Hand-over after the visit to a supplier that sells to limb-fitting clinics.

They want a myoelectric prosthetic hand with a forearm socket, for people who have lost an arm below the elbow. This order is for the small right hand: 300 a year, each with a socket to suit one wearer's scanned limb. The sample limb measures 180 mm round where the muscle signals are taken. It is 66 mm across the elbow's bony points and 53 mm just above them. The clinics stock 7.4 V skin electrodes of 27 x 18 x 9.5 mm, and we must use two.

Wearers have a sound second hand. They want to pinch with one finger or two, hold a key, make a fist and point.

- Wrist joint to middle fingertip: 180 mm at most. Palm: 80 mm wide at most.
- Complete with its battery: 900 g at most.
- Pinch between the thumb and two fingers: 30 N. Key grip: 26.5 N.
- Without current, one fingertip holds 32 N and the thumb 40 N.
- The closed hand carries 3.9 kg on each of four fingers, and bears 500 N when the wearer leans on it.
- The fingers close fully within 1.2 s.
- The wrist can be set at any angle, and stays there against 2 N m.
- One charge lasts a 14 h day. Use is from -5 to 45 °C.
- A knock on a finger must not wreck its drive. A clinic must be able to change one finger on its own bench.
- The hand must come off the forearm for service.

The clinics are paid a fixed sum per fitting, so our works cost has to stay near 4,500 euros for hand and forearm together, with any tooling spread over the first year's 300. They would rather have the wearer do something with the other hand than pay for it.

The designer's answer:

**What a fingertip asks of a palm**

The hardest number is 32 N on one fingertip without current. I want the tip to curl with the knuckle, so a rod must couple the two joints, and that rod adds to the load. On the open middle finger, 32 N acts 64 mm from the knuckle, which is 2.0 N m. The rod pulls with about 246 N at 6 mm, another 1.5 N m. The drive therefore holds 3.5 N m.

Pointing and one-finger pinching rule out one motor for all four fingers. A motor inside each finger loses on length: a 10 mm gear motor with 10 mm of head, 24 mm of motor and 2.5 mm of encoder is 36.5 mm long, and the index has 31 mm between its joints. So the four finger motors go into the palm.

A screw suits them because it can hold without current. M3 x 0.5 has a lead angle of about 3.4°, below the friction angle of a greased thread. The drive pin sits 13 mm from the knuckle, and 90° of finger moves the nut 18.4 mm. With motor, screw and nut in one line, the stack would end about 90 mm below the knuckle: 48 mm to the foot of the lowered nut, 5.5 mm of web and bearing, then the motor. The little finger's knuckle is only 77 mm above the wrist joint. I lay the motor behind the screw, 10 mm away, and join them with 18 and 22 teeth of module 0.5.

The motor head turns at 2530 rpm, so the nut moves at 2530 x 18/22 x 0.5/60 = 17.2 mm/s, and a full close takes 1.07 s unloaded. At the 1.67 A limit the screw gets 0.041 x 22/18 = 0.05 N m. With about 29% thread efficiency that is some 180 N of thrust. At a pinch the link acts on 11.5 mm, which gives 2.1 N m at the knuckle and an estimated 19 N at the pad.

**A finger that can be hit**

The open finger's link pulls on 9.2 mm, so the held load is 3.5 N m / 9.2 mm = 380 N. It passes through a brass clevis link whose tongue has 1.7 x 0.85 mm left beside its hole: about 260 MPa. I make this the weakest section between finger and screw on purpose. It tears near 560 N, and it is a cheap part to replace. A thrust ball bearing with a static rating of 640 N carries the screw. A tongue 1.6 mm thick would hold up to 1050 N, and the bearing would be dented first.

Knocks that push a finger shut need not reach the screw at all. The drive pin sits in a slot in the proximal link, and the finger folds another 18 to 20° before the pin meets the end. A torsion spring on the middle joint straightens it.

The drive pin reaches 2.2 mm into each cheek, 2 mm of it at full diameter, so 190 N a side gives about 47 MPa, and some 70 MPa before the clevis link tears. Printed polyamide would crush there, so the proximal links are stainless 316. They are investment cast, because the waisted, rounded shape would take long to mill, and the slot and bores are machined afterwards. Index and little finger share one length, which saves a pattern. The distal links see up to about 17 MPa at the rod's pin and are printed in PA12, with their bores reamed.

Each finger ends in a milled knuckle block with a T-foot that slides into the chassis from the palm side. One M3 set screw drives a 3 mm ball into a dimple and locks it.

**Thumb and wrist: what the other hand does**

Motors for the thumb's swing and for the wrist would add mass, leads and cost. The wearer has a second hand and the price is fixed, so both joints are friction clutches set by hand.

The thumb's own motor lies inside the thumb and turns an M3 x 0.5 screw through a 25:1 head. It gives about 340 N on a 10 mm arm, or 3.4 N m. Holding 40 N on the pad takes 2.7 N m directly and 0.5 N m through the tip's rod, so the drive can press with about 40 N. The bracket swings through 77° between stops, and a ball plunger marks the opposed and the key-grip positions. A long detent lets the thumb be aimed at one finger or two.

At the wrist a disc spring presses with 700 N on the two faces of a brass housing. With a friction coefficient of 0.12 and mean radii near 16 mm, that is 0.12 x 700 x (16 + 16.6) mm = 2.7 N m. A nylon-tipped screw, reached through a notch in the collar, adds drag for those who want it. A four-pole coaxial plug on the axis lets the wrist turn without end.

**From knuckles to limb**

The chassis is milled from 7075-T6. Its narrow foot is 3.8 mm thick. A bag in the fist pulls with 153 N about 29 mm in front of that plate, which is 4.4 N m. Leaning with 500 N on the knuckles acts at 7.4 mm, 3.7 N m. Counting only the 12.4 mm of its 28 mm width that the screw holes and their countersinks leave, the section modulus is 30 mm³ and the stress about 150 MPa, well under the alloy's yield of about 500 MPa.

The forearm differs for every wearer. A hand-laid carbon shell would be lighter for its stiffness, but it means a day's bench work on each one. I print both shell and inner socket in PA12 and paint them. Two wings close above the elbow's bony points and hang the arm there. The electrodes sit in silicone mounts that let them follow the skin.

At 300 a year I also print the back cover, gear guard and thumb shells, with no moulds. The ribbed palm skin, thumb gaiter and pads must stretch or grip, so they are pressed in silicone or NBR, and I accept the tooling for those.

**Leads and assembly**

A 7.4 V, 1.3 Ah pack lies on the inner socket. Its leads run through a main switch in the charging port to the coaxial plug. The board under the back cover chops the motors' currents. All five turning at their limits could still draw 4 x 1.67 + 1.33 = 8.0 A, above the pack's 7 A, so before release the board must also cap the sum. Each motor has one six-core lead, and the thumb's passes close to the swing axis with some slack. Service loops let the plug and the socket be drawn out while still connected.

Fingers are pinned together on the bench, slid into the chassis and locked, the little one first. Each drive is pushed up from below and screwed fast, then a pressed pin joins nut and link. Guard, wrist plate, board, gaiters and cover follow. Three radial screws hold the hand in the forearm's ring.

**Against the brief**

- Length and palm: met, 162 mm of 180 and about 72 mm of 80.
- Mass: met on estimate. My budget is 700 g, but the drawn pieces add up to nearer 780 g, of 900 g allowed. To be weighed.
- Pinch 30 N: about 38 N from two fingers, to be tested, since it rests on thread friction. Key grip 26.5 N: about 40 N before losses in the joints, to be tested.
- Holding 32 N and 40 N: met by calculation, with 380 N and about 325 N on bearings rated at 640 N. The finger's tongue tears at about 560 N, only 1.5 times its held load, so the finger's 32 N is to be tested.
- Carrying 3.9 kg a finger with the arm hanging, and leaning with 500 N: met in the chassis. The finger drives carry the bag too: 38 N at 21 mm is 0.8 N m, against 3.5 N m held. Carrying with the forearm level, and how the wings and the shell bear either load on a real elbow, are to be tested.
- Closing in 1.2 s: 1.07 s unloaded, to be tested with grease at -5 °C.
- Wrist, any angle and 2 N m: 2.7 N m calculated, to be tested.
- 14 h: the pack holds 9.6 Wh, and 14 h at an estimated mean of 0.6 W takes 8.4 Wh. To be tested.
- -5 to 45 °C: to be tested.
- Knocks: met for a finger pushed shut by up to 18°. Past that the pin meets the slot's end and the screw takes the blow, which is to be tested. For a finger pushed open, met by calculation: the tongue tears at 560 N, below the bearing's static 640 N, and the distal link's bores see 17 x 560/380 = 25 MPa by then, where PA12 yields at about 45 MPa. That takes about 47 N on the open fingertip, and costs a clevis link. Repeated holding at 380 N is to be tested as well as the knock.
- Finger change: met, but slow for all but the index. Each nut's pin is pressed in from the thumb side before the next finger goes in, so the fingers on that side come off first.
- Removal of the hand: met, with three screws and a plug.
- Grips: both pinches, key, fist and pointing are posed in the model; how the pads meet is to be tested.
- Limb and electrodes: the socket is drawn to the sample's 180, 66 and 53 mm, and takes two of the stocked electrodes. Whether the wings let the elbow pass is to be tested.
- Cost: not costed, so 4,500 euros isn't shown. Parts, labour and tooling have to be priced before release. The hand-set wrist and thumb swing, four like drives, the shared link length and the printed parts serve it.

Some weak spots stay open. The finger pivots have no seals, so grit will wear them; I have to ask the clinics what life they expect. The fingers have no touch sensors. Only a light spring opens a finger, 13 to 24 N mm at its middle joint, which has to be weighed against friction in cold or gritty pivots. 
I don't accept that a self-locking grip stays shut when the battery is flat, for it can tie the wearer to a bus rail or keep hold of someone's hand. Before release the finger drives need a catch with which the sound hand can free a loaded fist, without current or tools; its place has to be worked out and its action tested, and it may cost palm length and money.

Until then this need is missed: the model that follows has no such catch.

design.py (build123d, millimetres) builds the pieces and their assembly, and ends with product, the parts list, where each made piece names the folder of its shop programs. Its other words: bodies: what moves as one, the first standing still; joins: how the copies of a body hold; joints: a tree, each at 0 in the pose drawn; stops: copies that meet at the end of a range; loops: pins that close a linkage; couples: gears, screws, belts and cables; followers: pushed along until they touch; springs: their two ends; cables: drawn only; order: each copy with the way it comes from, and how far; show: about six seconds of the product at work; stands: false if it is held, hung or bolted down; mounted: what a wall, door or bench holds; along: threaded on before the wire is fixed; bends: pressed aside as the other moves; yearly: how many are made in a year; spec: the ratings, loads, sizes and flows of such a product; drives: what moves each axis; tools: tool points with their payload. Part 1 of 4:

FILE: design.py
"""Myoelectric hand, small, right, with a short friction wrist on a below-elbow socket."""

import functools
import math
from bisect import bisect
from itertools import accumulate

from build123d import *


# The hand's frame has its origin on the wrist axis: z to the fingertips, x to the thumb, the palm toward -y.
WRIST_HEIGHT = 266
PLAY = 0.05  # of running fits
PRESS = 0.03  # of press fits between made pieces
PIN_PRESS = 0.02  # a dowel is this tight in one member of its joint, and runs in the other
LEAD_IN = 0.3
MILLED_R = 2.1  # inside corners
SEAM_WIDTH, SEAM_DEPTH = 0.5, 0.3

# Fingers: knuckle x and z, fan angle, proximal length, middle phalanx length
FINGERS = {"index": (20.5, 83.5, 1, 31, 22), "middle": (2.5, 85.5, -2.5, 36, 22), "ring": (-15.3, 83, -6.3, 34, 17), "little": (-31.8, 77, -10.5, 31, 10)}
KNUCKLE_Y = 4.5
KNUCKLE_REST, MIDDLE_REST, TIP_BEND = 5, 8, 20
KNUCKLE_RANGE = 90

# A finger's frame has its origin on the knuckle axis, and z along its drive.
KNUCKLE_PIN, MIDDLE_PIN, LUG_PIN, SMALL_PIN, SHEAR_PIN = 3, 2.5, 3, 2, 1.5
SMALL_DOWEL = SMALL_PIN + PIN_PRESS  # oversize, for the smallest reamer
ROD_BASE, ROD_TIP, CRANK = (7.5, -32), (6.8, 54), (13, 32)  # radius and angle toward the palm
ROD_THICK, ROD_HALF, ROD_EYES, ROD_BOW = 2.5, 1.5, (2.3, 2.8), 5.4
ROD_KNEE, ROD_BAY = (11.2, 20.8, 12), (-6.4, -8.8, 5.3)  # y, z and radius of its other bends, from the knuckle and from the middle joint
FORK_HALF, MIDDLE_FORK_HALF, CHANNEL_HALF, CHEEK_R = 5, 5.5, 3.8, 3.7
SLOT_LENGTH, SLOT_LEAN, SLOT_WIDTH = 4.2, -62, 2.1
CENTRE_FROM, CENTRE_SHORT, BRIDGE_INSET, LINER = 12.5, 6, 2.5, 0.9
CENTRE_Y = (3.9, 2.45)  # inner face of the centre piece at its two ends
CENTRE_RIB, CENTRE_RIB_INSET = (0.7, 1.4), 3  # height and width
PIVOT_HEAD, PIVOT_HEAD_HIGH, PIVOT_SHOULDER, PIVOT_THREAD = 4.5, 1, 11.5, 2.3
LUG_HALF, LUG_GAP, LUG_R, HUB_R, HUB_WEB, BUSH_D = 4.2, 1.45, 3.2, 4.5, 4.9, 5
PAD_SEAT, PAD_STEP_R, PAD_POCKET, PAD_POCKET_AT = 0.2, 1.5, (12, 4.5, 2.2), 11  # air pocket
PAD_ROWS = [(0.2, -5.3, 5.3, -5.6, 4.5, 2.4, 0), (8, -5.4, 5.4, -5.8, 4.5, 2.4, 0), (14, -5.35, 5.35, -5.5, 4.5, 2.4, 0), (22.6, -5.2, 5.2, -5.1, 4.5, 2.4, 0)]
SPRING_WIRE, SPRING_R, SPRING_TURNS, SPRING_PITCH = 0.6, 3.2, 10, 0.61  # 13 N mm with the finger open, 24 N mm and 1220 MPa shut
SPRING_LEGS, SPRING_LEANS = (8, 8), (10.5, 25)  # toward the palm, in the proximal and the distal link
SPRING_PRELOAD, SPRING_ROOM = 125, 3.55  # degrees, and half width of its pocket

DECK, DECK_FRONT, BOSS_TOP, CASE_TOP = -4.5, -4.5, -10.7, -50
PLATE_FRONT, PLATE_BACK = 5.5, 8.5
BLOCK_HALF, BLOCK_HUB, BLOCK_SLOT, BLOCK_SLOT_FLOOR = 3.5, 2.9, 2.7, -2
GUIDE_D, GUIDE_TOP, GUIDE_FLOOR, GUIDE_END = 10.2, -6.5, -8.5, 1.5  # T-slot
LOCK_Z, LOCK_D, LOCK_LENGTH, LOCK_TIP = -5.5, 3, 8, 0.75  # ISO 4027
BALL_D, BALL_Y, DIMPLE_D = 3, 4.4, 2.2
LANE_HALF, DECK_OVERHANG, PLATE_HALF = 7, 9.4, 4.5
RIB_HALF, RIB_FRONT, RIB_R = 4.9, -14.9, 4
SCALLOP_WIDTH, SCALLOP_DEPTH = 4.6, 2.5
WINDOW, WINDOW_FLOOR, LEAD_SLOT = (-43, -32.5), 2, (-39, -11.5, 5)
MOTOR_BORE, MOTOR_BORE_TOP = 10.2, -11.3
MOUTH_D, MOUTH_DEPTH = 8.2, 3  # of each nut's bore: room for the link to lean
RADIO_WINDOW = [(7, -49.5), (7, -38), (3, -34), (-10, -34), (-10, -43), (-3.5, -49.5)]  # in the back plate, under the antenna and clear of the board's boss

SCREW_Y, LEAD, RUN_OUT = -10, 0.5, 1
NUT_D, NUT_LENGTH, NUT_HEAD, NUT_SLOT, NUT_SLOT_DEPTH, NUT_THREAD, NUT_BORE = 7, 27.5, 2.2, 3, 4.8, 6, 3.3
NUT_FLANGE, NUT_FLANGE_HIGH, FLANGE_BORE, OPEN_STOP = 7.9, 1.2, 8, -28  # the drive finds its zero at this shoulder
LINK_LENGTH, CLEVIS_LENGTH, CLEVIS_SHOULDER = 15, 7.4, (2.9, 5.4)
LINK_HALF, LINK_HEAD_HALF, LINK_DEPTH, LINK_EYE, TONGUE = 2, 3.5, 1.6, 2, 0.85
TONGUE_END = CLEVIS_LENGTH + 2.4

# Drives
MOTOR_D, MOTOR_LENGTH, ENCODER_LENGTH, FINGER_HEAD, THUMB_HEAD = 10, 24, 2.5, 10, 13
NOSE_D, NOSE_PITCH, NOSE_LENGTH, SHAFT_D, SHAFT_FLATS, BOND = 5, 0.5, 3.5, 2, 1.5, 0.03
FINGER_SHAFT, THUMB_SHAFT = (9.5, 4.5), (7, 3.4)  # length from the face, and of the flats
MODULE, PINION_TEETH, WHEEL_TEETH, GEAR_WIDTH, BACKLASH = 0.5, 18, 22, 3, 0.05
BEARING_BORE, BEARING_D, BEARING_WIDTH, BEARING_WASHER = 4, 9, 4, 1  # thrust ball bearing F4-9M
BEARING_SEAT, JOURNAL_D = BEARING_D + 0.1, BEARING_BORE - PLAY
SCREW_BUSH_D, BUSH_FLANGE, BUSH_FLANGE_HIGH, CASE_WEB = 5, 6, 0.5, 1.5
END_PLAY = 0.25  # of a finger's screw, 0.1 to 0.45 as made; the return spring keeps it taken up
PILOT, PILOT_HIGH, PILOT_BORE, PILOT_FLOOR = (7.94, 7.6), 1.6, 6.2, -1
CASE_HALF, CASE_HIGH, CASE_CHAMFER, CASE_SCREW_X, CASE_SCREW_GRIP = 6.2, 6, 0.8, 4.35, 1.8
CASE_SCREW_Z, CASE_NOSE = CASE_TOP - CASE_HIGH / 2, SCREW_Y + 0.4
BEARING_TOP = CASE_TOP + PILOT_FLOOR - CASE_WEB
GEAR_TOP = BEARING_TOP - BEARING_WIDTH
SCREW_D, SCREW_TIP, COLLAR_D, COLLAR_HIGH, THUMB_COLLAR_HIGH = 3, -25.4, 5.5, 0.8, 1
WHEEL_BORE, WHEEL_FLATS, WHEEL_SEAT, TAIL_D, TAIL_PITCH, TAIL_LENGTH = 3.2, 2.6, 2.2, 2.5, 0.45, 2.4
GUARD_R, GUARD_WALL, GUARD_FLOOR, GUARD_PLAY, GUARD_HOLE = 6.5, 0.8, GEAR_TOP - GEAR_WIDTH - 0.9, 0.3, 7
GUARD_EAR, GUARD_SCREW_AT, GUARD_TAPPED = (1.8, 6.4), (-4, -3.5), 3.8  # thickness and width of its ears; y, z on the gear case

# Palm: rows of z, x from and to, y from and to, fullness of back and front, widest line
PALM_ROWS = [(4.7, -23.5, 23, -20.8, 21, (2.4, 2.3), 1), (10, -27.3, 26.5, -20.6, 21.2, (2.6, 2.6), 1), (19, -32, 29.6, -19.5, 21.4, (3.3, 3.2), 1),
             (32, -35, 31, -16.5, 21.6, (3.2, 4.4), 1), (46, -37.4, 31, -14.3, 21.6, (3.1, 5), 1), (59, -39.5, 30.8, -13.5, 21.2, (3.3, 5), 1),
             (70, -40.6, 30.6, -13.2, 19, (3.9, 5), 1), (82, -41, 30.5, -13, 14.5, (4.8, 5), 1)]
GAITER_WALL, COVER_WALL, SEAM_Y, LIP = 2, 1.6, 11.2, 1.2
GAITER_TOP = [(-45, 62.3), (-4, 70.3), (36, 71.3)]  # arcs through x, z
COVER_TOP = [(-45, 64.9), (3, 77), (36, 74.2)]
GROOVE_PITCH, GROOVE_FLANKS, GROOVE_DEPTH, GROOVE_BACK = 4.7, (1, -1.7), 1.1, 0.5
GROOVE_ENDS = [36, 36, 36, 36, 36, -8, -10.5]  # the x at which each groove ends
SHORT_GROOVE, LOOP_WIDTH, LOOP_DEPTH = (6, 22), 0.9, 0.4  # which groove goes on beyond the thumb, and from which x; the bends between their ends
COVER_SEAM = 18
FOLDS = [(21.5, 2, 47.5, -4.5, 3), (18.3, 1.5, 44.5, -8.5, 2.8)]  # round the thumb: half width, z from and to, front, edge radius
FOLD_WALL, FOLD_FLOOR = 1, 6.5
STUD_AT, STUD_D, STUD_HEAD = (18, 7.2), 2, 3.2
FOOT_HALF, FOOT_TOP, LUG_WIDE, LUG_FRONT, LUG_TOP = 14, 14, 26, 5, 22.7
FOOT_BACK, FOOT_PAD_X, FOOT_PAD_TOP = 13.8, (-23.4, 30), 37.5
FOOT_SCREWS = [(-9.5, 10.8), (9.5, 10.8), (-5, 19.7), (5, 19.7)]
COVER_SCREWS, COVER_SEAT = [(0, 10), (-5.4, 70.5), (11.7, 70.5)], 16.2
BOARD_X, BOARD_Z, BOARD_Y, BOARD_THICK, BOARD_R = (-25, 19), (17, 61), 14.2, 1, 3
BOARD_SCREWS = [(-18, 21), (12, 21), (-18, 44), (12, 44)]
BUTTON_AT, BUTTON_D, BUTTON_SEAT, SWITCH_HIGH = (-3, 44), 13, 20.8, 1.6
LEAD_NOTCH, LEAD_NOTCH_R = (17, 12), 2.5
FINGER_PLUGS, THUMB_PLUG, WRIST_PLUG, HALL_PLUG = (12, 2, -8, -18), 4.1, -8.3, 26.9  # along the board's edges

# Thumb. The swing frame stands on the swing axis and looks along -y; the body's frame has z along the screw.
SWING_AT, SWING_REST, SWING_RANGE = (9.5, -12), 11, (-9, 68)  # at the first stop it meets two fingers, at 0 the index alone
THUMB_PIVOT, THUMB_LEAN, THUMB_RANGE, THUMB_ARM = (-19, 20), 31, 26, 10
THUMB_JOINT, THUMB_TIP_REST = (1.5, 63), 26
THUMB_ROD_BASE, THUMB_ROD_TIP, THUMB_ROD_HALF, THUMB_ROD_EYE = (6, 0), (6.3, 64), 1.1, 2.2
THUMB_ROD_LINE = [(6.4, 0), (7.4, 6), (7.4, 19), (6.7, 64)]  # passes the frame and the motor
THUMB_ROWS = [(7.5, -10.6, 10.6, -8.3, 14, (3.6, 3.2), 1.5), (24, -11, 11, -9.8, 12.4, 2.3, 1.5), (36, -10.5, 10.5, -10, 11.4, 2.3, 1.5),
              (47, -9.3, 9.3, -7.6, 10.5, 2.5, 1.5), (57, -8.9, 8.9, -7.1, 10, 2.8, 1.5), (70, -8.8, 8.8, -6.8, 9.6, 3, 1.5)]
THUMB_WALL, THUMB_EAR, TIP_HALF, NOTCH_FROM = 1.7, 4.2, 4.8, 52
ROOT_WALL, ROOT_TOP, CRADLE_D = 2.6, 35, 11
VENTS, VENT_WIDTH, VENT_DEPTH, VENT_SPINE = [(29, -0.8), (33, -1), (37, -1.4), (41, -1.8), (44.8, -2.8)], 2.6, 1.8, 8  # z, and the y at which each ends
TIP_ROWS = [(3, -8.9, 8.9, -6, 8.4, 2.8, 0.5), (11, -8.9, 8.9, -6, 8.2, 2.5, 0.5), (16, -8.3, 8.3, -5.6, 6.9, 2.3, 0.5), (26.5, -7.6, 7.6, -5.1, 5.7, 2.3, 0.5)]
TIP_DOME, THUMB_PAD_FROM, THUMB_PAD_SEAT, THUMB_PAD_POCKET, THUMB_PAD_POCKET_AT = 7.5, 8, 2, (8, 7, 2), 13.6
THUMB_PAD_MIDDLE = (0, 6.5, 15.5)
CROWN_FROM, TIP_SCREW = 18, (6.6, -3, 7)  # from this z the pad wraps over the crown; the recess beside the nail
SLEEVE_D, SLEEVE_LENGTH = 4, 15.4
FRAME_HALF, FRAME_Y, FRAME_Z = 7.3, (-6.5, 5.9), (7.5, 18)
GLAND_D, GLAND_PITCH, GLAND_BORE, GLAND_HIGH, GLAND_SLOT = 10, 0.5, 3.3, 2.7, (1, 0.8)
SHELL_SCREW, CHEEK_SCREW = (9, -4.5, 16.1), (9.3, 7.3, 10.8)  # seats of the heads
ARM_HALF, ARM_GAP, ARM_ROOT, BRACKET_TAIL = 5.2, 3.3, -9.5, 12
BARREL_D, TRUNNION_D, THUMB_SCREW_TIP = 6, 3, -6.5
TRACK_Z, TRACK_RELIEF, PRONG_R = (-3.8, 3.6), 3.3, 1.2  # the nut's tracks in the frame's cheeks
POST_D, POST_FLANGE, POST_FLANGE_HIGH, BRACKET_HIGH = 8, 19, 2.5, 10
POST_DOWEL, SWING_SHIM = (7, -40), (14, 8, 1)
SWING_SPRING, SWING_SPRING_FITTED = (12.5, 6.2, 0.5), 0.6  # DIN 2093 B, 0.85 free: 290 N, and 0.75 N m of friction
DETENT_R, STOP_R, MAGNET_Z = 7, 7.3, 15.4
HALL_CASE, HALL_SEAT = (4.1, 3, 1.5), (5.2, 0.5)  # its face looks at the magnet: 15 mT with the thumb opposed, under 1 mT lateral
PLUNGER_BALL, PLUNGER_STROKE, DETENT_D = 2.5, 0.8, 2.1
# Thumb gaiter: lower and upper point of each section in the swing frame, and its half width
BOOT_ROWS = [((-8.6, 2.6), (-8.6, 42), 15.2), ((-17.5, 1.9), (-14.4, 41.5), 16.2), ((-25, 4), (-17.8, 40.6), 16.1), ((-35, 9.6), (-21.8, 40), 15.5),
             ((-44.2, 19), (-25.3, 41.2), 14.6), ((-50.1, 30.5), (-28.6, 43.4), 12.4)]
BOOT_WALL, BOOT_LAP = 1, 2.5
PLEATS, PLEAT_DEPTHS = 4, (1.6, 0.4)  # on the flanks, and above and below
# The crease in each pleat: its depth toward the little finger, where the swing draws it out, on the other flank, at the heel, where two fade out, and in the web
CREASES, CREASE_WIDTH = [(5.2, 0.6, 1.2, 2.5), (3, 0.6, -2, 2.2), (1.4, 0.6, -1, 1.4)], 1
FLAP = [(-16, FOLD_FLOOR), (2.5, FOLD_FLOOR), (5, 27), (5, 34), (1.7, 40.5), (-16, 40.5)]  # side view of its seam on the side to which the thumb swings
CUFF_Z, CUFF_OUT, CUFF_IN, CUFF_STRETCH = (24.4, 26.2), 2, 1.2, 0.6  # a bead, stretched 6% into a groove round the shells

# Wrist
PLATE_D, PLATE_Z, SPIGOT_D, SPIGOT_TOP = 42, (0.6, 4.6), 37, 6.6
HUB_D, HOUSING_D, HOUSING_BOTTOM = 28, 38, -9.4
HUB_RECESS, HUB_FLATS, HUB_THREAD, RETAINER_D, RETAINER_THICK, SPANNER_R = 14, 26, 18, 28, 3, 11.5
CLUTCH_D, CLUTCH_THICK, CLUTCH_PLAY = 36, 1.5, 0.2
WRIST_SPRING, WRIST_SPRING_FITTED = (35.5, 18.3, 0.9), 1.5  # DIN 2093 C, 2.05 free: 700 N, and 2.7 N m of friction on two greased faces
NECK_D, NECK_HIGH = 25.6, 3  # under the thumb post's screw
COLLAR_OUTSIDE, COLLAR_Z = 46, (-13, -0.8)
RING_SPIGOT, RING_TIP, RING_ROOT, RING_BOTTOM, RING_BORE, RING_FLOOR = 42, 40.8, 39.4, -23, 36.8, -20
RING_GROOVES, RING_KEY, GLUE_GAP = (-17, -21), 43.4, 0.15  # the resin sets in two pairs of grooves, and keys the ring into the shell
COLLAR_SCREWS, COLLAR_SCREW_Z, COLLAR_SEAT = (29, 149, 269), -7, 20.4  # angles from the palm side toward the thumb
NOTCH_ANGLE, NOTCH_WIDTH, FRICTION_Z = -17, 9, -5.2
COAX_SOCKET, COAX_PIN, COAX_END = 9, 5.5, -27
COAX_SEAT, COAX_FLOAT, COAX_FLANGE, O_RING = 17.5, 0.4, (21, 4.2), (14, 2)
POWER_PLUG, SIGNAL_PLUG, PLUG_DEPTH, PLUG_GRIP = (7, 4, 10), (5, 2.5, 9), 5, 0.05

# Forearm
ARM_ROWS = [(-208, -26.4, 41.6, -40.8, 40.8, 2.1, 0), (-170, -27.4, 39.2, -39.9, 39.9, 2.1, 0), (-135, -28.3, 37, -36.8, 36.8, 2.1, 0), (-100, -28.4, 33, -32, 32, 2, 0),
            (-62, -26.3, 28.8, -27, 27, 2, 0), (-30, -24.4, 25.1, -24.3, 24.3, 2, 0), (-13, -23.3, 23.3, -23.3, 23.3, 2, 0)]
ARM_WALL, ARM_DRAW = 2, (0.047, 0, -1)
# The socket is printed from a scan of the limb. This one is 180 round at the electrodes, and closes from 66 to 53 above the elbow's condyles
SOCKET_ROWS = [(-270, -19, 41, -33, 33, 2.3, 0), (-256, -20.5, 40.4, -28.9, 28.9, 2.3, 0), (-236, -24.4, 40.4, -35.4, 35.4, 2.3, 0), (-208, -23.4, 38.6, -33.4, 33.4, 2.3, 0),
               (-178, -24.2, 36.6, -32.4, 32.4, 2.3, 0), (-136, -23.5, 32, -29.5, 29.5, 2.3, 0)]
SOCKET_WALL, SOCKET_DOME, SOCKET_PLAY = 2.4, 22, 0.2
SEAT_Z, BULKHEAD_Z, SHOULDER_HIGH = (ARM_ROWS[0][0], -197), (-154, -151), 6  # where the socket bears in the shell
BRIM = [(-45, -242, 0), (-19, -252, -10), (9, -250, 16), (38, -229, -11), (55, -218, 0)]  # x, z, radius: behind the elbow, round the wings, in the crook
BRIM_R, SEAT_SCREW, SEAT_CENTRE = 1, (12.5, 37.9, 23.5), (7.4, 0, -202.5)  # screw: x, y and angle in each quarter
PORT_AT, PORT_ANGLE, PORT_LEAN, PORT_SEAT, PORT_D, PORT_THREAD, PORT_WALL, PORT_DEPTH = (4.4, 0, -139), 66, 2.5, 33.8, 16, 12, 4.6, 8
ELECTRODE, ELECTRODE_R, CONTACT_HIGH = (18, 9.5, 27), 3, 0.6
ELECTRODE_AT, ELECTRODE_FACE, ELECTRODE_LEAN = (6.2, -178), 26.4, 2.5
MOUNT_WALL, MOUNT_GRIP, MOUNT_BEAD = 1, 3, 0.6
BACKING, BACKING_SQUEEZE = (12, 1.5, 20), 0.2  # between each electrode and its land in the shell
BATTERY, BATTERY_Z, BATTERY_TAPE = (34, 13, 52), -131, (30, 1, 30)

UP = (Align.CENTER, Align.CENTER, Align.MIN)
DOWN = (Align.CENTER, Align.CENTER, Align.MAX)
BEHIND = (Align.CENTER, Align.MIN, Align.CENTER)
UPRIGHT = Plane((0, 0, 0), x_dir=(0, 0, 1), z_dir=(0, 1, 0))
ALONG_X, TO_BACK, TO_FRONT, FLIP = Rot(0, 90, 0), Rot(-90, 0, 0), Rot(90, 0, 0), Rot(180, 0, 0)


def polar(radius, angle):
    """y, z of a point that leans from z toward the palm."""
    return -radius * math.sin(math.radians(angle)), radius * math.cos(math.radians(angle))


def lane(finger, x, z):
    """x, z in the hand of a point in a finger's frame."""
    spot = (KNUCKLE[finger] * Pos(x, 0, z)).position
    return spot.X, spot.Z


KNUCKLE = {f: Pos(x, KNUCKLE_Y, z) * Rot(0, fan, 0) for f, (x, z, fan, _, _) in FINGERS.items()}
SLOT = Pos(0, *polar(*CRANK)) * Rot(SLOT_LEAN, 0, 0)
CRANK_PIN = polar(CRANK[0], CRANK[1] + KNUCKLE_REST)
LINK_LEAN = math.degrees(math.asin((SCREW_Y - CRANK_PIN[0]) / LINK_LENGTH))
NUT_PIN_Z = CRANK_PIN[1] - polar(LINK_LENGTH, LINK_LEAN)[1]
SWING = Pos(*SWING_AT, 0) * Rot(0, 0, SWING_REST)
LEANING = Pos(0, *THUMB_PIVOT) * Rot(THUMB_LEAN, 0, 0) * Pos(0, -THUMB_ARM, 0)
TIP_IN_BODY = Pos(0, *THUMB_JOINT) * Rot(-THUMB_TIP_REST, 0, 0)
THUMB_NUT_Z = THUMB_ARM * math.tan(math.radians(THUMB_RANGE / 2))
BRACKET_Z = SPIGOT_TOP + POST_FLANGE_HIGH
ANCHOR = tuple((LEANING * Pos(0, *THUMB_ROD_BASE)).position)[1:]
TIP_PIN = tuple((TIP_IN_BODY.inverse() * Pos(0, *THUMB_ROD_TIP)).position)[1:]
HALL_X = SWING_AT[0] - (LUG_FRONT - SWING_AT[1]) * math.tan(math.radians(SWING_REST + SWING_RANGE[0] / 2))
HALL = Pos(HALL_X, LUG_FRONT, MAGNET_Z) * TO_FRONT
CHASSIS_FRONT, CHASSIS_STEP, CHASSIS_BACK = KNUCKLE_Y + DECK_FRONT, KNUCKLE_Y + PLATE_FRONT, KNUCKLE_Y + PLATE_BACK
CASE_SCREWS = [lane(f, s * CASE_SCREW_X, CASE_SCREW_Z) for f in FINGERS for s in (-1, 1)]
CASE_SCREW_SEAT = CHASSIS_STEP + CASE_SCREW_GRIP
GUARD_SCREWS = [KNUCKLE[f] * Pos(0, 0, CASE_TOP) * Pos(s * (CASE_HALF + GUARD_EAR[0]), *GUARD_SCREW_AT) * Rot(0, s * 90, 0) for f, s in (("index", 1), ("little", -1))]
STUDS = [Pos(s * STUD_AT[0], SEAM_Y, STUD_AT[1]) * TO_BACK for s in (-1, 1)]
CLUTCH_BOTTOM = HOUSING_BOTTOM - CLUTCH_THICK
HUB_BOTTOM, HUB_END = CLUTCH_BOTTOM + 0.3, CLUTCH_BOTTOM - WRIST_SPRING_FITTED - RETAINER_THICK
O_RING_Z = RING_BOTTOM + 1.3
POST_DOWEL_AT = tuple((SWING * Pos(*polar(*POST_DOWEL))).position)[:2]


# ---------------------------------------------------------------- sketches and lofts

def side(x=0):
    """The plane at x, drawn in y and z."""
    return Plane.YZ.offset(x)


def front(y=0):
    """The plane at y, drawn in x and z; it extrudes toward the palm."""
    return Plane.XZ.offset(-y)


def belt(*wheels):
    """The face inside a belt that runs anticlockwise round wheels (u, v, radius). A negative radius is a hollow, 0 a corner."""
    spans, edges = [], []
    for (u0, v0, r0), (u1, v1, r1) in zip(wheels, wheels[1:] + wheels[:1]):
        spans.append(math.atan2(v1 - v0, u1 - u0) + math.asin((r0 - r1) / math.hypot(u1 - u0, v1 - v0)))
    rim = lambda wheel, a: Vector(wheel[0] + wheel[2] * math.sin(a), wheel[1] - wheel[2] * math.cos(a))
    for k, wheel in enumerate(wheels):
        come, go = spans[k - 1], spans[k]
        if wheel[2]:
            wrap = (go - come) % math.copysign(math.tau, wheel[2])
            edges.append(Edge.make_three_point_arc(rim(wheel, come), rim(wheel, come + wrap / 2), rim(wheel, go)))
        edges.append(Edge.make_line(rim(wheel, go), rim(wheels[(k + 1) % len(wheels)], go)))
    return Face(Wire(edges))


def outline(points, radius=0):
    """The face inside a polygon, its corners rounded."""
    if sum(a[0] * b[1] - a[1] * b[0] for a, b in zip(points, points[1:] + points[:1])) < 0:
        points = points[::-1]
    face = Face(Wire.make_polygon(points))
    return face.fillet_2d(radius, face.vertices()) if radius else face


def symmetric(points):
    """A polygon from its right half."""
    return [*points, *((-u, v) for u, v in reversed(points))]


def under(arc, drop=0, depth=120):
    """The band of that depth under an arc through three points, lowered by drop."""
    top, low = ([Vector(u, v - d) for u, v in arc] for d in (drop, drop + depth))
    return Face(Wire([Edge.make_three_point_arc(*low), Edge.make_line(low[2], top[2]), Edge.make_three_point_arc(*top[::-1]), Edge.make_line(top[0], low[0])]))


def slab(face, y0, y1):
    """A face in x and z, as a solid from y0 to y1."""
    return Solid.extrude(front(y1) * face, (0, y0 - y1, 0))


def turned(*points):
    """Revolves a profile of diameters and heights about z."""
    revolve(Plane.XZ * outline([(d / 2, z) for d, z in points]), Axis.Z)


def cross_hole(d, *spots):
    """Holes along x, right through, at each y, z."""
    with Locations(*(Pos(0, *spot) * ALONG_X for spot in spots)):
        Cylinder(d / 2, 60, mode=Mode.SUBTRACT)


def drilled(d, depth, *places, core=None, sink=None):
    """Holes down the z of each place. core: diameter and depth of the tap drill, with its point; sink: diameter of the countersink."""
    profile = [(0, 0), *([(sink, 0), (d, (d - sink) / 2)] if sink else [(d, 0)]), (d, -depth)]
    profile += [(core[0], -depth), (core[0], -core[1]), (0, -core[1] - 0.18 * core[0])] if core else [(0, -depth)]
    tool = Solid.revolve(Plane.XZ * outline([(u / 2, z) for u, z in profile]), 360, Axis.Z)
    add([place * tool for place in places], mode=Mode.SUBTRACT)


def section(x, y0, y1, z0, z1, n, mid):
    """The outline across X at x: y0 to y1 wide at height mid, z0 to z1 high. n: 2 an ellipse, 6 nearly square; (above, below) if they differ."""
    y, half, edges = (y0 + y1) / 2, (y1 - y0) / 2, []
    for high, power in zip((z1 - mid, z0 - mid), n if isinstance(n, tuple) else (n, n)):
        turns = [k * math.pi / 400 for k in range(401)]
        rise = [abs(math.sin(t)) ** (2 / power) if 0 < k < 400 else 0 for k, t in enumerate(turns)]
        fine = [(x, y + half * math.copysign(abs(math.cos(t)) ** (2 / power), math.cos(t)), mid + high * r) for t, r in zip(turns, rise)]
        run = [0, *accumulate(map(math.dist, fine, fine[1:]))]
        spots = [(bisect(run, s := run[-1] * k / 12) - 1, s) for k in range(1, 12)]
        between = [Vector(fine[i]) + (Vector(fine[i + 1]) - Vector(fine[i])) * ((s - run[i]) / (run[i + 1] - run[i])) for i, s in spots]
        ways = [Vector(0, 0, math.copysign(run[-1] / 12, way * high)) for way in (1, -1)]
        edges.append(Edge.make_spline([Vector(fine[0]), *between, Vector(fine[-1])], ways, parameters=list(range(13)), scale=False))
    return Wire(edges)


def rounded(row, depth, how):
    """Rows that close an end over depth: a "dome", or "flat" with an edge of that radius."""
    x, y0, y1, z0, z1, n, mid = row
    y, out = (y0 + y1) / 2, []
    for f in (0.12, 0.2, 0.3, 0.4, 0.5, 0.6, 0.7, 0.8, 0.87, 0.93, 0.97, 0.99, 1):
        share, edge = (f, 0) if how == "dome" else (1, abs(depth) * (1 - f))
        out.append((x + depth * (1 - math.sqrt(1 - f * f)), y + (y0 - y) * share + edge, y + (y1 - y) * share - edge,
                    mid + (z0 - mid) * share + edge, mid + (z1 - mid) * share - edge, n, mid))
    return out


def even(rows, count=22):
    """Rows at even steps, on curves that pass through the given ones and never overshoot them."""
    flat = [(*r[:5], *(r[5] if isinstance(r[5], tuple) else (r[5], r[5])), r[6]) for r in rows]
    steps = [math.hypot(b[0] - a[0], max(abs(v - u) for u, v in zip(a[1:5], b[1:5]))) for a, b in zip(flat, flat[1:])]
    rates = [[(v - u) / h for u, v in zip(a, b)] for a, b, h in zip(flat, flat[1:], steps)]
    slopes = [rates[0], *([2 * p * q / (p + q) if p * q > 0 else 0 for p, q in zip(a, b)] for a, b in zip(rates, rates[1:])), rates[-1]]
    out = []
    for i in range(count):
        s, k = i * sum(steps) / (count - 1), 0
        while k < len(steps) - 1 and s > steps[k]:
            s, k = s - steps[k], k + 1
        t, h = s / steps[k], steps[k]
        r = [(1 + 2 * t) * (1 - t) ** 2 * a + t * (1 - t) ** 2 * h * p + t * t * (3 - 2 * t) * b + t * t * (t - 1) * h * q
             for a, b, p, q in zip(flat[k], flat[k + 1], slopes[k], slopes[k + 1])]
        out.append((*r[:5], (r[5], r[6]), r[7]))
    return out


def body(rows, wall=0, start=None, end=None, at=UPRIGHT):
    """A smooth solid through rows. start, end: (depth, "dome" or "flat") closes that end. With wall: the room inside, which runs 1 past an open end."""
    if wall:
        near = [(rows[max(k - 1, 0)], rows[min(k + 1, len(rows) - 1)]) for k in range(len(rows))]
        rows = [(r[0], *(r[i] + wall * math.hypot(1, (b[i] - a[i]) / (b[0] - a[0])) * (1 if i % 2 else -1) for i in range(1, 5)), *r[5:]) for r, (a, b) in zip(rows, near)]
    for way, how in ((1, start), (-1, end)):
        first, *rest = rows[::way]
        first = (first[0] + way * (wall if how else -bool(wall)), *first[1:])
        rows = ((rounded(first, way * max(how[0] - wall, 1), how[1]) if how else [first]) + rest)[::way]
    return Solid.make_loft([at * section(*r) for r in even(rows)])


def centre_seam(skin, y, z0, z1):
    """The seam on the middle plane of a skin, on its side toward -y of that y."""
    return Solid.make_box(SEAM_WIDTH, 15, z1 - z0, Plane((-SEAM_WIDTH / 2, y - 15, z0))) - Pos(0, SEAM_DEPTH, 0) * skin


# ---------------------------------------------------------------- fingers

def centre_line(length, z):
    """y of the centre piece's inner face at z."""
    return CENTRE_Y[0] + (CENTRE_Y[1] - CENTRE_Y[0]) * (z - CENTRE_FROM) / (length - CENTRE_SHORT - CENTRE_FROM)


def behind(length, inset, offset):
    """Side view of all that lies offset behind the centre piece's inner face, inset from its ends."""
    z0, z1 = CENTRE_FROM + inset, length - CENTRE_SHORT - inset
    return side() * outline([(centre_line(length, z0) + offset, z0), (12, z0), (12, z1), (centre_line(length, z1) + offset, z1)])


def channel(length):
    """Front view of the room between the cheeks."""
    return outline(symmetric([(FORK_HALF, -8), (FORK_HALF, 6.5), (CHANNEL_HALF, 11), (CHANNEL_HALF, length - 12), (MIDDLE_FORK_HALF, length - 4.4),
                              (MIDDLE_FORK_HALF, length + 8)]), 2)


@functools.cache
def proximal_skin(length):
    """Wide at both forks, waisted between them, rounded over the back."""
    halves = [(-5, 7.4, 6), (5, 7.4, 6.3), (13, 6.3, 6.5), (length - 13, 5.9, 5.9), (length - 3, 7.4, 5.4), (length + 5, 7.3, 5.4)]
    return body([(z, -half, half, -13, back, (3.4, 4), 0) for z, half, back in halves])


@functools.cache
def proximal_casting(length):
    with BuildPart() as gap:
        extrude(front() * channel(length), 15, both=True)
        extrude(behind(length, BRIDGE_INSET, LINER), 10, both=True, mode=Mode.SUBTRACT)  # the bridge ties the cheeks
    with BuildPart() as casting:
        flank = belt((0, 0, CHEEK_R), (2, 14, 5), (1.2, length - 9, 5), (0, length, CHEEK_R), (-11.8, length - 3, -8), (-3.3, 15, 6), (*polar(*CRANK), 2.6), (-6.2, 5.8, -2))
        extrude(side() * flank, 10, both=True)
        add(proximal_skin(length), mode=Mode.INTERSECT)
        add(gap.part, mode=Mode.SUBTRACT)
    return casting.part


def drive_slot():
    """Side view of the slot in which the drive pin gives way when the finger is pushed shut. It runs round the knuckle,
    so that the finger folds by 18 to 20 degrees from any pose, and the link stays in line with its nut."""
    return belt(*((*tuple((SLOT * Pos(0, 0, z)).position)[1:], SLOT_WIDTH / 2) for z in (0, SLOT_LENGTH)))


def make_proximal_link(length):
    with BuildPart() as link:
        add(proximal_casting(length))
        extrude(side() * drive_slot(), 10, both=True, mode=Mode.SUBTRACT)
        cross_hole(MIDDLE_PIN - PIN_PRESS, (0, length))
        cross_hole(2, (0, 0))  # M2 in the far cheek
        drilled(KNUCKLE_PIN, 10, Pos(10, 0, 0) * ALONG_X)
        drilled(PIVOT_HEAD + 0.2, 10 + FORK_HALF - PIVOT_SHOULDER, Pos(10, 0, 0) * ALONG_X)
    return link.part


def make_centre_piece(length):
    """Lines the channel, ribbed on both sides of the rod, and shows at the back on both sides of the bridge."""
    with BuildPart() as centre:
        with Locations(*((0, centre_line(length, z), z) for z in (CENTRE_FROM + CENTRE_RIB_INSET, length - CENTRE_SHORT - CENTRE_RIB_INSET))):
            Box(2 * (CHANNEL_HALF - 0.25), 2 * CENTRE_RIB[0], CENTRE_RIB[1])
            Box(ROD_THICK + 0.8, 2 * CENTRE_RIB[0], CENTRE_RIB[1], mode=Mode.SUBTRACT)
        extrude(behind(length, 0, 0), CHANNEL_HALF - 0.25, both=True)
        add(proximal_skin(length), mode=Mode.INTERSECT)
        extrude(behind(length, BRIDGE_INSET - 0.2, LINER - PLAY), 10, both=True, mode=Mode.SUBTRACT)
    return centre.part


def rod_eyes(length):
    """y, z of the coupling rod's pins in the frame of the open proximal link."""
    tip = polar(*ROD_TIP)
    return polar(ROD_BASE[0], ROD_BASE[1] - KNUCKLE_REST), (tip[0], length + tip[1])


def make_coupling_rod(length):
    """Crosses from the back of the knuckle to the palm side of the middle joint; it bows round the drive link's head and round the spring."""
    base, tip = rod_eyes(length)
    bends = [ROD_KNEE, (ROD_BAY[0], length + ROD_BAY[1], -ROD_BAY[2]), (0, length, ROD_BOW)]
    with BuildPart() as rod:
        with BuildSketch(side()):
            add(belt((*base, ROD_HALF), *((y, z, ROD_HALF - r) for y, z, r in bends), (*tip, ROD_HALF), *((y, z, ROD_HALF + r) for y, z, r in reversed(bends))))
            for eye, radius in zip((base, tip), ROD_EYES):
                with Locations(eye):
                    Circle(radius)
        extrude(amount=ROD_THICK / 2, both=True)
        cross_hole(SMALL_PIN + PLAY, base)
        cross_hole(LUG_PIN - PIN_PRESS, tip)
    return rod.part


def last_phalanx(length):
    return Pos(0, -0.4, length) * Rot(TIP_BEND, 0, 0)


def pad_room():
    """Side view of the step in the last phalanx that takes the pad."""
    return side() * outline([(PAD_SEAT, 0), (PAD_SEAT, 30), (-12, 30), (-12, 0)], PAD_STEP_R)


DISTAL_PIN = polar(ROD_TIP[0], ROD_TIP[1] - MIDDLE_REST)
SPRING_WIDE = (SPRING_TURNS + sum(SPRING_LEANS) / 360) * SPRING_PITCH
SPRING_ROOTS = [Rot(s * lean, 0, 0) * Pos(s * SPRING_WIDE / 2, SPRING_R, 0) for s, lean in zip((-1, 1), SPRING_LEANS)]


def make_distal_link(length):
    """Middle and last phalanx in one, with a fixed bend between them."""
    rows = [(4.1, -4.7, 4.7, -4.6, 3.9, 3, -0.4), (7, -5.6, 5.6, -6.3, 4.5, 2.8, -0.5), (0.7 * length + 1.5, -5.6, 5.6, -6.2, 4.6, 2.5, -0.6),
            (length + 1, -5.2, 5.2, -5.2, 4.3, 2.4, -0.9), (length + 8, -5.3, 5.3, -7.5, 1.5, 2.4, -3.3), (length + 15, -5.2, 5.2, -10, -1.3, 2.4, -5.8),
            (length + 18.5, -4.5, 4.5, -10.6, -3, 2.3, -7), (length + 20.6, -3.1, 3.1, -10, -4.6, 2.2, -7.5), (length + 21.7, -0.9, 0.9, -8.4, -6.4, 2, -7.6)]
    seat, skin, pocket, eye = last_phalanx(length), body(rows), SPRING_R + 0.5, ROD_EYES[1] + 0.3
    with BuildPart() as link:
        add(skin)
        add(centre_seam(skin, -2, 10, length + 1), mode=Mode.SUBTRACT)
        extrude(side() * outline([(-3.6, 4), (-7.4, 13.5), (-12, 13.5), (-12, 4)]), 8, both=True, mode=Mode.SUBTRACT)  # facet that clears the proximal link
        extrude(seat * pad_room(), 10, both=True, mode=Mode.SUBTRACT)
        with BuildSketch(Plane(seat * Pos(0, PAD_SEAT, PAD_POCKET_AT) * TO_FRONT)):  # locates the pad
            SlotOverall(PAD_POCKET[0] - 0.2, PAD_POCKET[1] - 0.2, rotation=90)
        extrude(amount=1)
        extrude(side() * belt((0, 0, HUB_R - 0.9), (0.2, 6.2, 2.4), (*DISTAL_PIN, LUG_R)), LUG_HALF, both=True)
        extrude(side() * belt((0, 0, HUB_R - 0.2), (-0.2, 6.2, 2.9)), HUB_WEB, both=True)
        Cylinder(HUB_R, 2 * MIDDLE_FORK_HALF - 0.3, rotation=(0, 90, 0))
        extrude(side() * belt((-10, -5, 0), (0, 0, 0), (*DISTAL_PIN, eye), (-12, DISTAL_PIN[1] + 2, eye)), LUG_GAP, both=True, mode=Mode.SUBTRACT)
        extrude(side() * belt((0, 0, pocket), (-4, -6, pocket), (6, 0, pocket)), SPRING_ROOM, both=True, mode=Mode.SUBTRACT)
        with Locations(Rot(-MIDDLE_REST, 0, 0) * SPRING_ROOTS[1] * Pos(0, -0.25, 0)):  # takes the spring's leg
            Cylinder(SPRING_WIRE / 2 + 0.25, SPRING_LEGS[1] + 0.6, align=UP, mode=Mode.SUBTRACT)
        cross_hole(BUSH_D, (0, 0))
        cross_hole(LUG_PIN + PLAY, DISTAL_PIN)
    return link.part


BUSH_LENGTH = 2 * (MIDDLE_FORK_HALF - PLAY)
MIDDLE_BUSH = [(BUSH_D - 0.6, BUSH_LENGTH), (BUSH_D + PRESS, BUSH_LENGTH - LEAD_IN), (BUSH_D + PRESS, LEAD_IN), (BUSH_D - 0.6, 0)]


def make_middle_bush():
    """Bearing of the middle joint, and arbor of the return spring."""
    with BuildPart() as bush:
        turned(*MIDDLE_BUSH, (MIDDLE_PIN + PLAY, 0), (MIDDLE_PIN + PLAY, BUSH_LENGTH))
    return bush.part


def make_finger_pad():
    with BuildPart() as pad:
        add(body(PAD_ROWS, start=(3.2, "dome"), end=(5.5, "dome")))
        extrude(pad_room(), 10, both=True, mode=Mode.INTERSECT)
        with BuildSketch(front(PAD_SEAT)), Locations((0, PAD_POCKET_AT)):
            SlotOverall(*PAD_POCKET[:2], rotation=90)
        extrude(amount=PAD_POCKET[2], mode=Mode.SUBTRACT)
    return pad.part


def make_return_spring():
    with BuildPart() as spring:
        with BuildSketch(), Locations((0, SPRING_R)):
            RectangleRounded(SPRING_WIDE + SPRING_WIRE + 0.04, SPRING_WIRE + 0.04, 0.1)
        revolve(axis=Axis.X)
        for root, long, align in zip(SPRING_ROOTS, SPRING_LEGS, (DOWN, UP)):
            with Locations(root):
                Cylinder(SPRING_WIRE / 2, long, align=align)
    return spring.part


FOOT_END, FOOT_NOSE = GUIDE_END + math.sqrt((GUIDE_D / 2) ** 2 - (FORK_HALF - PLAY) ** 2), 0.6


def make_knuckle_block():
    """Forked block with a T-foot, which stops at the round end of its guide."""
    half, pin = FORK_HALF - PLAY, polar(*ROD_BASE)
    with BuildPart() as block:
        flank = belt((DECK_FRONT, GUIDE_FLOOR, 0), (PLATE_BACK, GUIDE_FLOOR, 0), (PLATE_BACK - 6, -2, 6), (*pin, 2.6), (DECK_FRONT + 4.5, 1.2, 4.5))
        extrude(side() * flank, BLOCK_HALF, both=True)
        Cylinder(BLOCK_HUB, 2 * half, rotation=(0, 90, 0))
        foot = symmetric([(half, DECK_FRONT), (half, FOOT_END), (half - FOOT_NOSE, FOOT_END + FOOT_NOSE)])
        extrude(Pos(0, 0, GUIDE_FLOOR) * outline(foot), GUIDE_TOP - PLAY - GUIDE_FLOOR)
        with Locations((0, 0, BLOCK_SLOT_FLOOR)):
            Box(BLOCK_SLOT, 30, 15, align=UP, mode=Mode.SUBTRACT)
        cross_hole(KNUCKLE_PIN, (0, 0))
        cross_hole(SMALL_PIN, pin)
        drilled(LOCK_D, 15, Pos(0, DECK_FRONT, LOCK_Z) * TO_FRONT)  # M3
        drilled(BALL_D + 0.1, PLATE_BACK - BALL_Y + 0.6, Pos(0, PLATE_BACK, LOCK_Z) * TO_BACK)
        drilled(BALL_D + 0.1, LOCK_Z - GUIDE_FLOOR - 0.3, Pos(0, BALL_Y, GUIDE_FLOOR) * FLIP)
    return block.part


def make_clevis_link():
    """The overload link: its tongue is the weakest section between finger and screw, and tears across its hole at about 560 N,
    before the thrust bearing is dented. That is 47 N on the open finger's pad, whose rated 32 N load it with 380 N."""
    low, high = CLEVIS_SHOULDER
    with BuildPart() as link:
        extrude(side() * belt((0, 0, LINK_EYE), (LINK_DEPTH, low, 0), (-LINK_DEPTH, low, 0)), NUT_SLOT / 2 - PLAY, both=True)
        with Locations((0, 0, low)):
            Box(2 * LINK_HALF, 2 * LINK_DEPTH, high - low, align=UP)
        extrude(side() * belt((-LINK_DEPTH, high, 0), (LINK_DEPTH, high, 0), (0, TONGUE_END - LINK_DEPTH, LINK_DEPTH)), TONGUE / 2, both=True)
        cross_hole(SMALL_PIN + 2 * PLAY, (0, 0))
        cross_hole(SHEAR_PIN, (0, CLEVIS_LENGTH))
    return link.part


def make_drive_link():
    """Its fork stands on the clevis link's shoulders; its T-head carries the drive pin between the cheeks."""
    low, root = CLEVIS_SHOULDER[1], TONGUE_END + 0.3
    with BuildPart() as link:
        extrude(side() * belt((-LINK_DEPTH, low, 0), (LINK_DEPTH, low, 0), (0, LINK_LENGTH, LINK_DEPTH)), LINK_HALF, both=True)
        with Locations(Pos(0, 0, LINK_LENGTH) * ALONG_X):
            Cylinder(LINK_DEPTH, 2 * LINK_HEAD_HALF)
        Box(TONGUE + 2 * PLAY, 10, root, align=UP, mode=Mode.SUBTRACT)
        cross_hole(SHEAR_PIN, (0, CLEVIS_LENGTH))
        cross_hole(SMALL_PIN, (0, LINK_LENGTH))
    return link.part


TAPER_PIN = [(0, 3), (SMALL_PIN - 0.3, 3), (SMALL_PIN + PRESS, 2.4), (SMALL_PIN + PRESS, -3), (0, -3)]


def make_taper_pin():
    with BuildPart() as pin:
        turned(*TAPER_PIN)
    return pin.part


# ---------------------------------------------------------------- finger drives

NUT_FOOT = NUT_HEAD - NUT_LENGTH
SPINDLE_NUT = [(NUT_D - 0.9, NUT_HEAD), (NUT_D - PLAY, NUT_HEAD - 0.4), (NUT_D - PLAY, NUT_FOOT + NUT_FLANGE_HIGH), (NUT_FLANGE, NUT_FOOT + NUT_FLANGE_HIGH),
               (NUT_FLANGE, NUT_FOOT)]


def make_spindle_nut():
    """Tapped M3 at its foot, and slotted for the clevis link at its head. Its flange stops on the chassis just past open, and on the gear case just past shut."""
    with BuildPart() as nut:
        turned(*SPINDLE_NUT, (SCREW_D, NUT_FOOT), (SCREW_D, NUT_FOOT + NUT_THREAD), (NUT_BORE, NUT_FOOT + NUT_THREAD), (NUT_BORE, NUT_HEAD))
        slot = symmetric([(NUT_SLOT / 2, NUT_HEAD - NUT_SLOT_DEPTH), (NUT_SLOT / 2, NUT_HEAD - LEAD_IN), (NUT_SLOT / 2 + LEAD_IN, NUT_HEAD)])
        extrude(front() * outline(slot), NUT_D, both=True, mode=Mode.SUBTRACT)
        cross_hole(SMALL_PIN, (0, 0))
    return nut.part


COLLAR_FOOT = CASE_TOP + PILOT_FLOOR + BUSH_FLANGE_HIGH + END_PLAY
COLLAR_TOP, TAIL_ROOT, TAIL_END = COLLAR_FOOT + COLLAR_HIGH, GEAR_TOP - WHEEL_SEAT, GEAR_TOP - GEAR_WIDTH - TAIL_LENGTH
LEAD_SCREW = [(SCREW_D - 0.8, SCREW_TIP), (SCREW_D, SCREW_TIP - 0.4), (SCREW_D, COLLAR_TOP), (COLLAR_D, COLLAR_TOP)]
SCREW_TAIL = [(TAIL_D - 0.6, TAIL_END), (TAIL_D, TAIL_END + LEAD_IN), (TAIL_D, TAIL_ROOT), (WHEEL_BORE - BOND, TAIL_ROOT + LEAD_IN), (WHEEL_BORE - BOND, GEAR_TOP),
              (JOURNAL_D, GEAR_TOP), (JOURNAL_D, COLLAR_FOOT), (COLLAR_D, COLLAR_FOOT)]


def two_flats(across, z, length):
    with Locations(*((s * (across - BOND + 1) / 2, 0, z) for s in (-1, 1))):
        Box(1, 2 * across, length, align=UP, mode=Mode.SUBTRACT)


def make_lead_screw():
    """M3 x 0.5, self-locking. A grip pulls the wheel up against the thrust bearing; a push on the finger's back sets the collar on the bush."""
    with BuildPart() as screw:
        turned((0, SCREW_TIP), *LEAD_SCREW, *reversed(SCREW_TAIL), (0, TAIL_END))
        two_flats(WHEEL_FLATS, TAIL_ROOT, WHEEL_SEAT)
    return screw.part


SCREW_BUSH = [(SCREW_BUSH_D - 0.4, -CASE_WEB + 0.1), (SCREW_BUSH_D + PIN_PRESS, -CASE_WEB + 0.4), (SCREW_BUSH_D + PIN_PRESS, 0), (BUSH_FLANGE, 0), (BUSH_FLANGE, BUSH_FLANGE_HIGH)]


def make_screw_bush():
    with BuildPart() as bush:
        turned(*SCREW_BUSH, (BEARING_BORE, BUSH_FLANGE_HIGH), (BEARING_BORE, SCREW_BUSH[0][1]))
    return bush.part


def spur_gear(teeth, bore):
    """Involute teeth of 20 degrees, one of them on +x."""
    pitch, pressure = MODULE * teeth / 2, math.radians(20)
    base, root, tip = pitch * math.cos(pressure), pitch - 1.25 * MODULE, pitch + MODULE
    involute = lambda r: math.tan(a := math.acos(min(base / r, 1))) - a
    half = lambda r: (math.pi * MODULE / 2 - BACKLASH) / (2 * pitch) + involute(pitch) - involute(r)
    at = lambda r, a: (r * math.cos(a), r * math.sin(a))
    radii, step = (base, (base + tip) / 2, tip), math.tau / teeth
    with BuildPart() as gear:
        with BuildSketch():
            with BuildLine():
                for a in (k * step for k in range(teeth)):
                    for s in (-1, 1):
                        Line(at(root, a + s * half(base)), at(base, a + s * half(base)))
                        ThreePointArc(*(at(r, a + s * half(r)) for r in radii))
                    ThreePointArc(at(tip, a - half(tip)), at(tip, a), at(tip, a + half(tip)))
                    Line(at(root, a + half(base)), at(root, a + step - half(base)))
            make_face()
        extrude(amount=GEAR_WIDTH, dir=(0, 0, -1))
        drilled(bore, GEAR_WIDTH, Pos(), sink=bore + 2 * LEAD_IN)
    return gear.part


def flatted(d, across):
    """The section of a shaft at its two flats."""
    return Face(Wire.make_circle(d / 2)) & Face.make_rect(2 * d, across)


def make_motor_pinion():
    with BuildPart() as pinion:
        add(spur_gear(PINION_TEETH, SHAFT_FLATS))
        extrude(flatted(SHAFT_D, SHAFT_FLATS), GEAR_WIDTH, both=True, mode=Mode.SUBTRACT)
    return pinion.part


def make_screw_wheel():
    with BuildPart() as wheel:
        add(spur_gear(WHEEL_TEETH, WHEEL_FLATS))
        extrude(flatted(WHEEL_BORE, WHEEL_FLATS), GEAR_WIDTH, both=True, mode=Mode.SUBTRACT)
    return wheel.part

def make_gear_case():
    """Carries the motor by its threaded nose, and the screw's bush and thrust bearing. Its back seats on the chassis' plate;
    its oval pilot centres it sideways in the nut's bore, and is free by 0.1 to the front and the back."""
    with BuildPart() as case:
        extrude(belt((0, CASE_NOSE, CASE_HALF), (CASE_HALF, PLATE_FRONT, 0), (-CASE_HALF, PLATE_FRONT, 0)), -CASE_HIGH)
        shoulders = symmetric([(CASE_HALF + 1, -CASE_HIGH), (CASE_HALF + 1, -CASE_CHAMFER - 1), (CASE_HALF - CASE_CHAMFER, 0)])
        extrude(front() * outline(shoulders), 20, both=True, mode=Mode.INTERSECT)
        with BuildSketch(), Locations((0, SCREW_Y)):
            SlotOverall(*PILOT)
        extrude(amount=PILOT_HIGH)
        chamfer(case.edges().group_by(Axis.Z)[-1], LEAD_IN)
        drilled(2, GUARD_TAPPED, *both_sides(CASE_HALF, *GUARD_SCREW_AT), core=(1.6, GUARD_TAPPED + 0.7))
        drilled(PILOT_BORE, PILOT_HIGH - PILOT_FLOOR, Pos(0, SCREW_Y, PILOT_HIGH))
        drilled(SCREW_BUSH_D, CASE_HIGH, Pos(0, SCREW_Y))
        drilled(BEARING_SEAT, BEARING_TOP - CASE_TOP + CASE_HIGH, Pos(0, SCREW_Y, -CASE_HIGH) * FLIP, sink=BEARING_SEAT + 2 * LEAD_IN)
        drilled(NOSE_D, CASE_HIGH, Pos())
        drilled(2, 5.6, *(Pos(s * CASE_SCREW_X, PLATE_FRONT, -CASE_HIGH / 2) * TO_BACK for s in (-1, 1)), core=(1.6, 6.6))
    return case.part


def make_gear_guard():
    """A tray round and under the four gear pairs, which keeps gaiters and leads off their teeth, and their grease in. Its ears are screwed to the outer gear cases."""
    trough = lambda radius, back: belt((0, SCREW_Y, radius), (radius, back, 0), (-radius, back, 0))
    base, rim, (thick, wide) = GUARD_FLOOR - GUARD_WALL, CASE_TOP - CASE_HIGH - GUARD_PLAY, GUARD_EAR
    (y, z), lanes = GUARD_SCREW_AT, KNUCKLE.values()
    with BuildPart() as cup:
        extrude(Pos(0, 0, base) * trough(GUARD_R + GUARD_WALL, PLATE_FRONT - GUARD_PLAY), rim - base)
        fillet(cup.edges().group_by(Axis.Z)[0].sort_by(Axis.Y)[:-1], GUARD_WALL)
    with BuildPart() as guard:
        add([place * cup.part for place in lanes])
        for f, s in (("index", 1), ("little", -1)):
            ear = belt((y - wide / 2, rim - 1, 0), (y + wide / 2, rim - 1, 0), (y, CASE_TOP + z, wide / 2))
            extrude(KNUCKLE[f] * (side(s * CASE_HALF) * ear), s * thick)
        for place in lanes:
            extrude(place * Pos(0, 0, GUARD_FLOOR) * trough(GUARD_R, PLATE_FRONT), CASE_TOP - CASE_HIGH - GUARD_FLOOR, mode=Mode.SUBTRACT)
        for f, s in (("middle", 1), ("middle", -1), ("ring", -1)):  # no walls between the pairs
            with Locations(KNUCKLE[f] * Pos(s * GUARD_R, 0, GUARD_FLOOR)):
                Box(5, 26, CASE_HIGH, align=UP, mode=Mode.SUBTRACT)
        drilled(GUARD_HOLE, GUARD_WALL, *(place * Pos(0, SCREW_Y, GUARD_FLOOR) for place in lanes))  # for the tail nuts
        drilled(2.4, thick, *GUARD_SCREWS, sink=4.5)
        add(slab(outline(symmetric([(LUG_WIDE / 2 + GUARD_PLAY, z) for z in (0, LUG_TOP + 1.2)])), LUG_FRONT - GUARD_PLAY, CHASSIS_STEP), mode=Mode.SUBTRACT)
    return guard.part


def make_gear_motor(head):
    """Planetary head, coreless motor and encoder in one can, standing on its face with the nose down."""
    seams = [head, head + MOTOR_LENGTH]
    top = seams[1] + ENCODER_LENGTH
    with BuildPart() as motor:
        turned((0, 3), (SHAFT_D + PLAY, 3), (SHAFT_D + PLAY, -NOSE_LENGTH), (NOSE_D - 0.6, -NOSE_LENGTH), (NOSE_D, LEAD_IN - NOSE_LENGTH), (NOSE_D, 0), (MOTOR_D, 0),
               *(p for z in seams for p in ((MOTOR_D, z - 0.2), (MOTOR_D - 0.4, z), (MOTOR_D, z + 0.2))), (MOTOR_D, top - 0.5), (MOTOR_D - 1, top), (0, top))
    return motor.part


def make_motor_shaft(length, flats):
    """The gear motor's output, with two flats."""
    with BuildPart() as shaft:
        turned((0, 3), (SHAFT_D - BOND, 3), (SHAFT_D - BOND, LEAD_IN - length), (SHAFT_D - 0.8, -length), (0, -length))
        two_flats(SHAFT_FLATS, -length, flats)
    return shaft.part


# ---------------------------------------------------------------- palm

def across(half, z, reach=None):
    """Points along the four fingers at their height z, from the index to the little finger; reach is the half width at the two ends."""
    points = [lane(f, s * half, z) for f in FINGERS for s in (1, -1)]
    return [lane("index", reach or half, z), *points[1:-1], lane("little", -(reach or half), z)]


def plate_outline(half=PLATE_HALF):
    """Front view of the chassis' back plate, which narrows to its foot."""
    heel = CASE_SCREW_Z - 3.5
    wide = half + 2.7
    return [*across(LANE_HALF, DECK, half), lane("little", -half, -42), lane("little", -wide, -48), lane("little", -wide, heel), (-FOOT_HALF, FOOT_TOP + 2),
            (-FOOT_HALF, SPIGOT_TOP), (FOOT_HALF, SPIGOT_TOP), (FOOT_HALF, FOOT_TOP), lane("index", wide, heel - 3.5), lane("index", wide, -48), lane("index", half, -42)]


def foot_pad(more=0):
    """Thickens the plate from its foot to above the gear cases, where it takes the whole hand's bending."""
    x0, x1 = FOOT_PAD_X
    reach = outline([(x0 - more, 0), (x1, 0), (x1, FOOT_PAD_TOP + more), (x0 - more, FOOT_PAD_TOP + more)], MILLED_R)
    return slab(outline(plate_outline(PLATE_HALF + more), MILLED_R), CHASSIS_BACK, FOOT_BACK) & slab(reach, CHASSIS_BACK, FOOT_BACK)


@functools.cache
def chassis_body():
    """The chassis without its holes: a block for the motors, a rib for each nut, the back plate."""
    ledge = DECK - 3.5
    left = [lane("little", -DECK_OVERHANG, ledge), lane("little", -LANE_HALF, ledge - 2), lane("little", -LANE_HALF, CASE_TOP)]
    right = [lane("index", LANE_HALF, CASE_TOP), lane("index", LANE_HALF, ledge - 2), lane("index", DECK_OVERHANG, ledge)]
    block = [*across(LANE_HALF, DECK, DECK_OVERHANG), *left, *across(CASE_HALF + 0.1, CASE_TOP)[-2:0:-1], *right]
    rib = belt((RIB_R - RIB_HALF, RIB_FRONT + RIB_R, RIB_R), (RIB_HALF - RIB_R, RIB_FRONT + RIB_R, RIB_R), (RIB_HALF, DECK_FRONT, 0), (-RIB_HALF, DECK_FRONT, 0))
    with BuildPart() as chassis:
        add(slab(outline(block, MILLED_R), CHASSIS_FRONT, CHASSIS_STEP))
        add(slab(outline(plate_outline(), MILLED_R), CHASSIS_STEP, CHASSIS_BACK))
        add(foot_pad())
        for place in KNUCKLE.values():
            extrude(place * Pos(0, 0, CASE_TOP) * rib, BOSS_TOP - CASE_TOP)
    return chassis.part


WINDOW_CORNERS = [lane("index", 12, WINDOW[1]), lane("little", -12, WINDOW[1] + 3), lane("little", -12, WINDOW[0] + 3), lane("index", 12, WINDOW[0] + 2)]


def radio_window():
    return outline([lane("little", *corner) for corner in RADIO_WINDOW], MILLED_R)


def lead_slot(finger):
    """z of the centres of the slot by which a motor's lead leaves. The little finger's runs on through the radio's window."""
    low, high, wide = LEAD_SLOT
    return (RADIO_WINDOW[0][1] + 0.5 if finger == "little" else low) + wide / 2, high - wide / 2
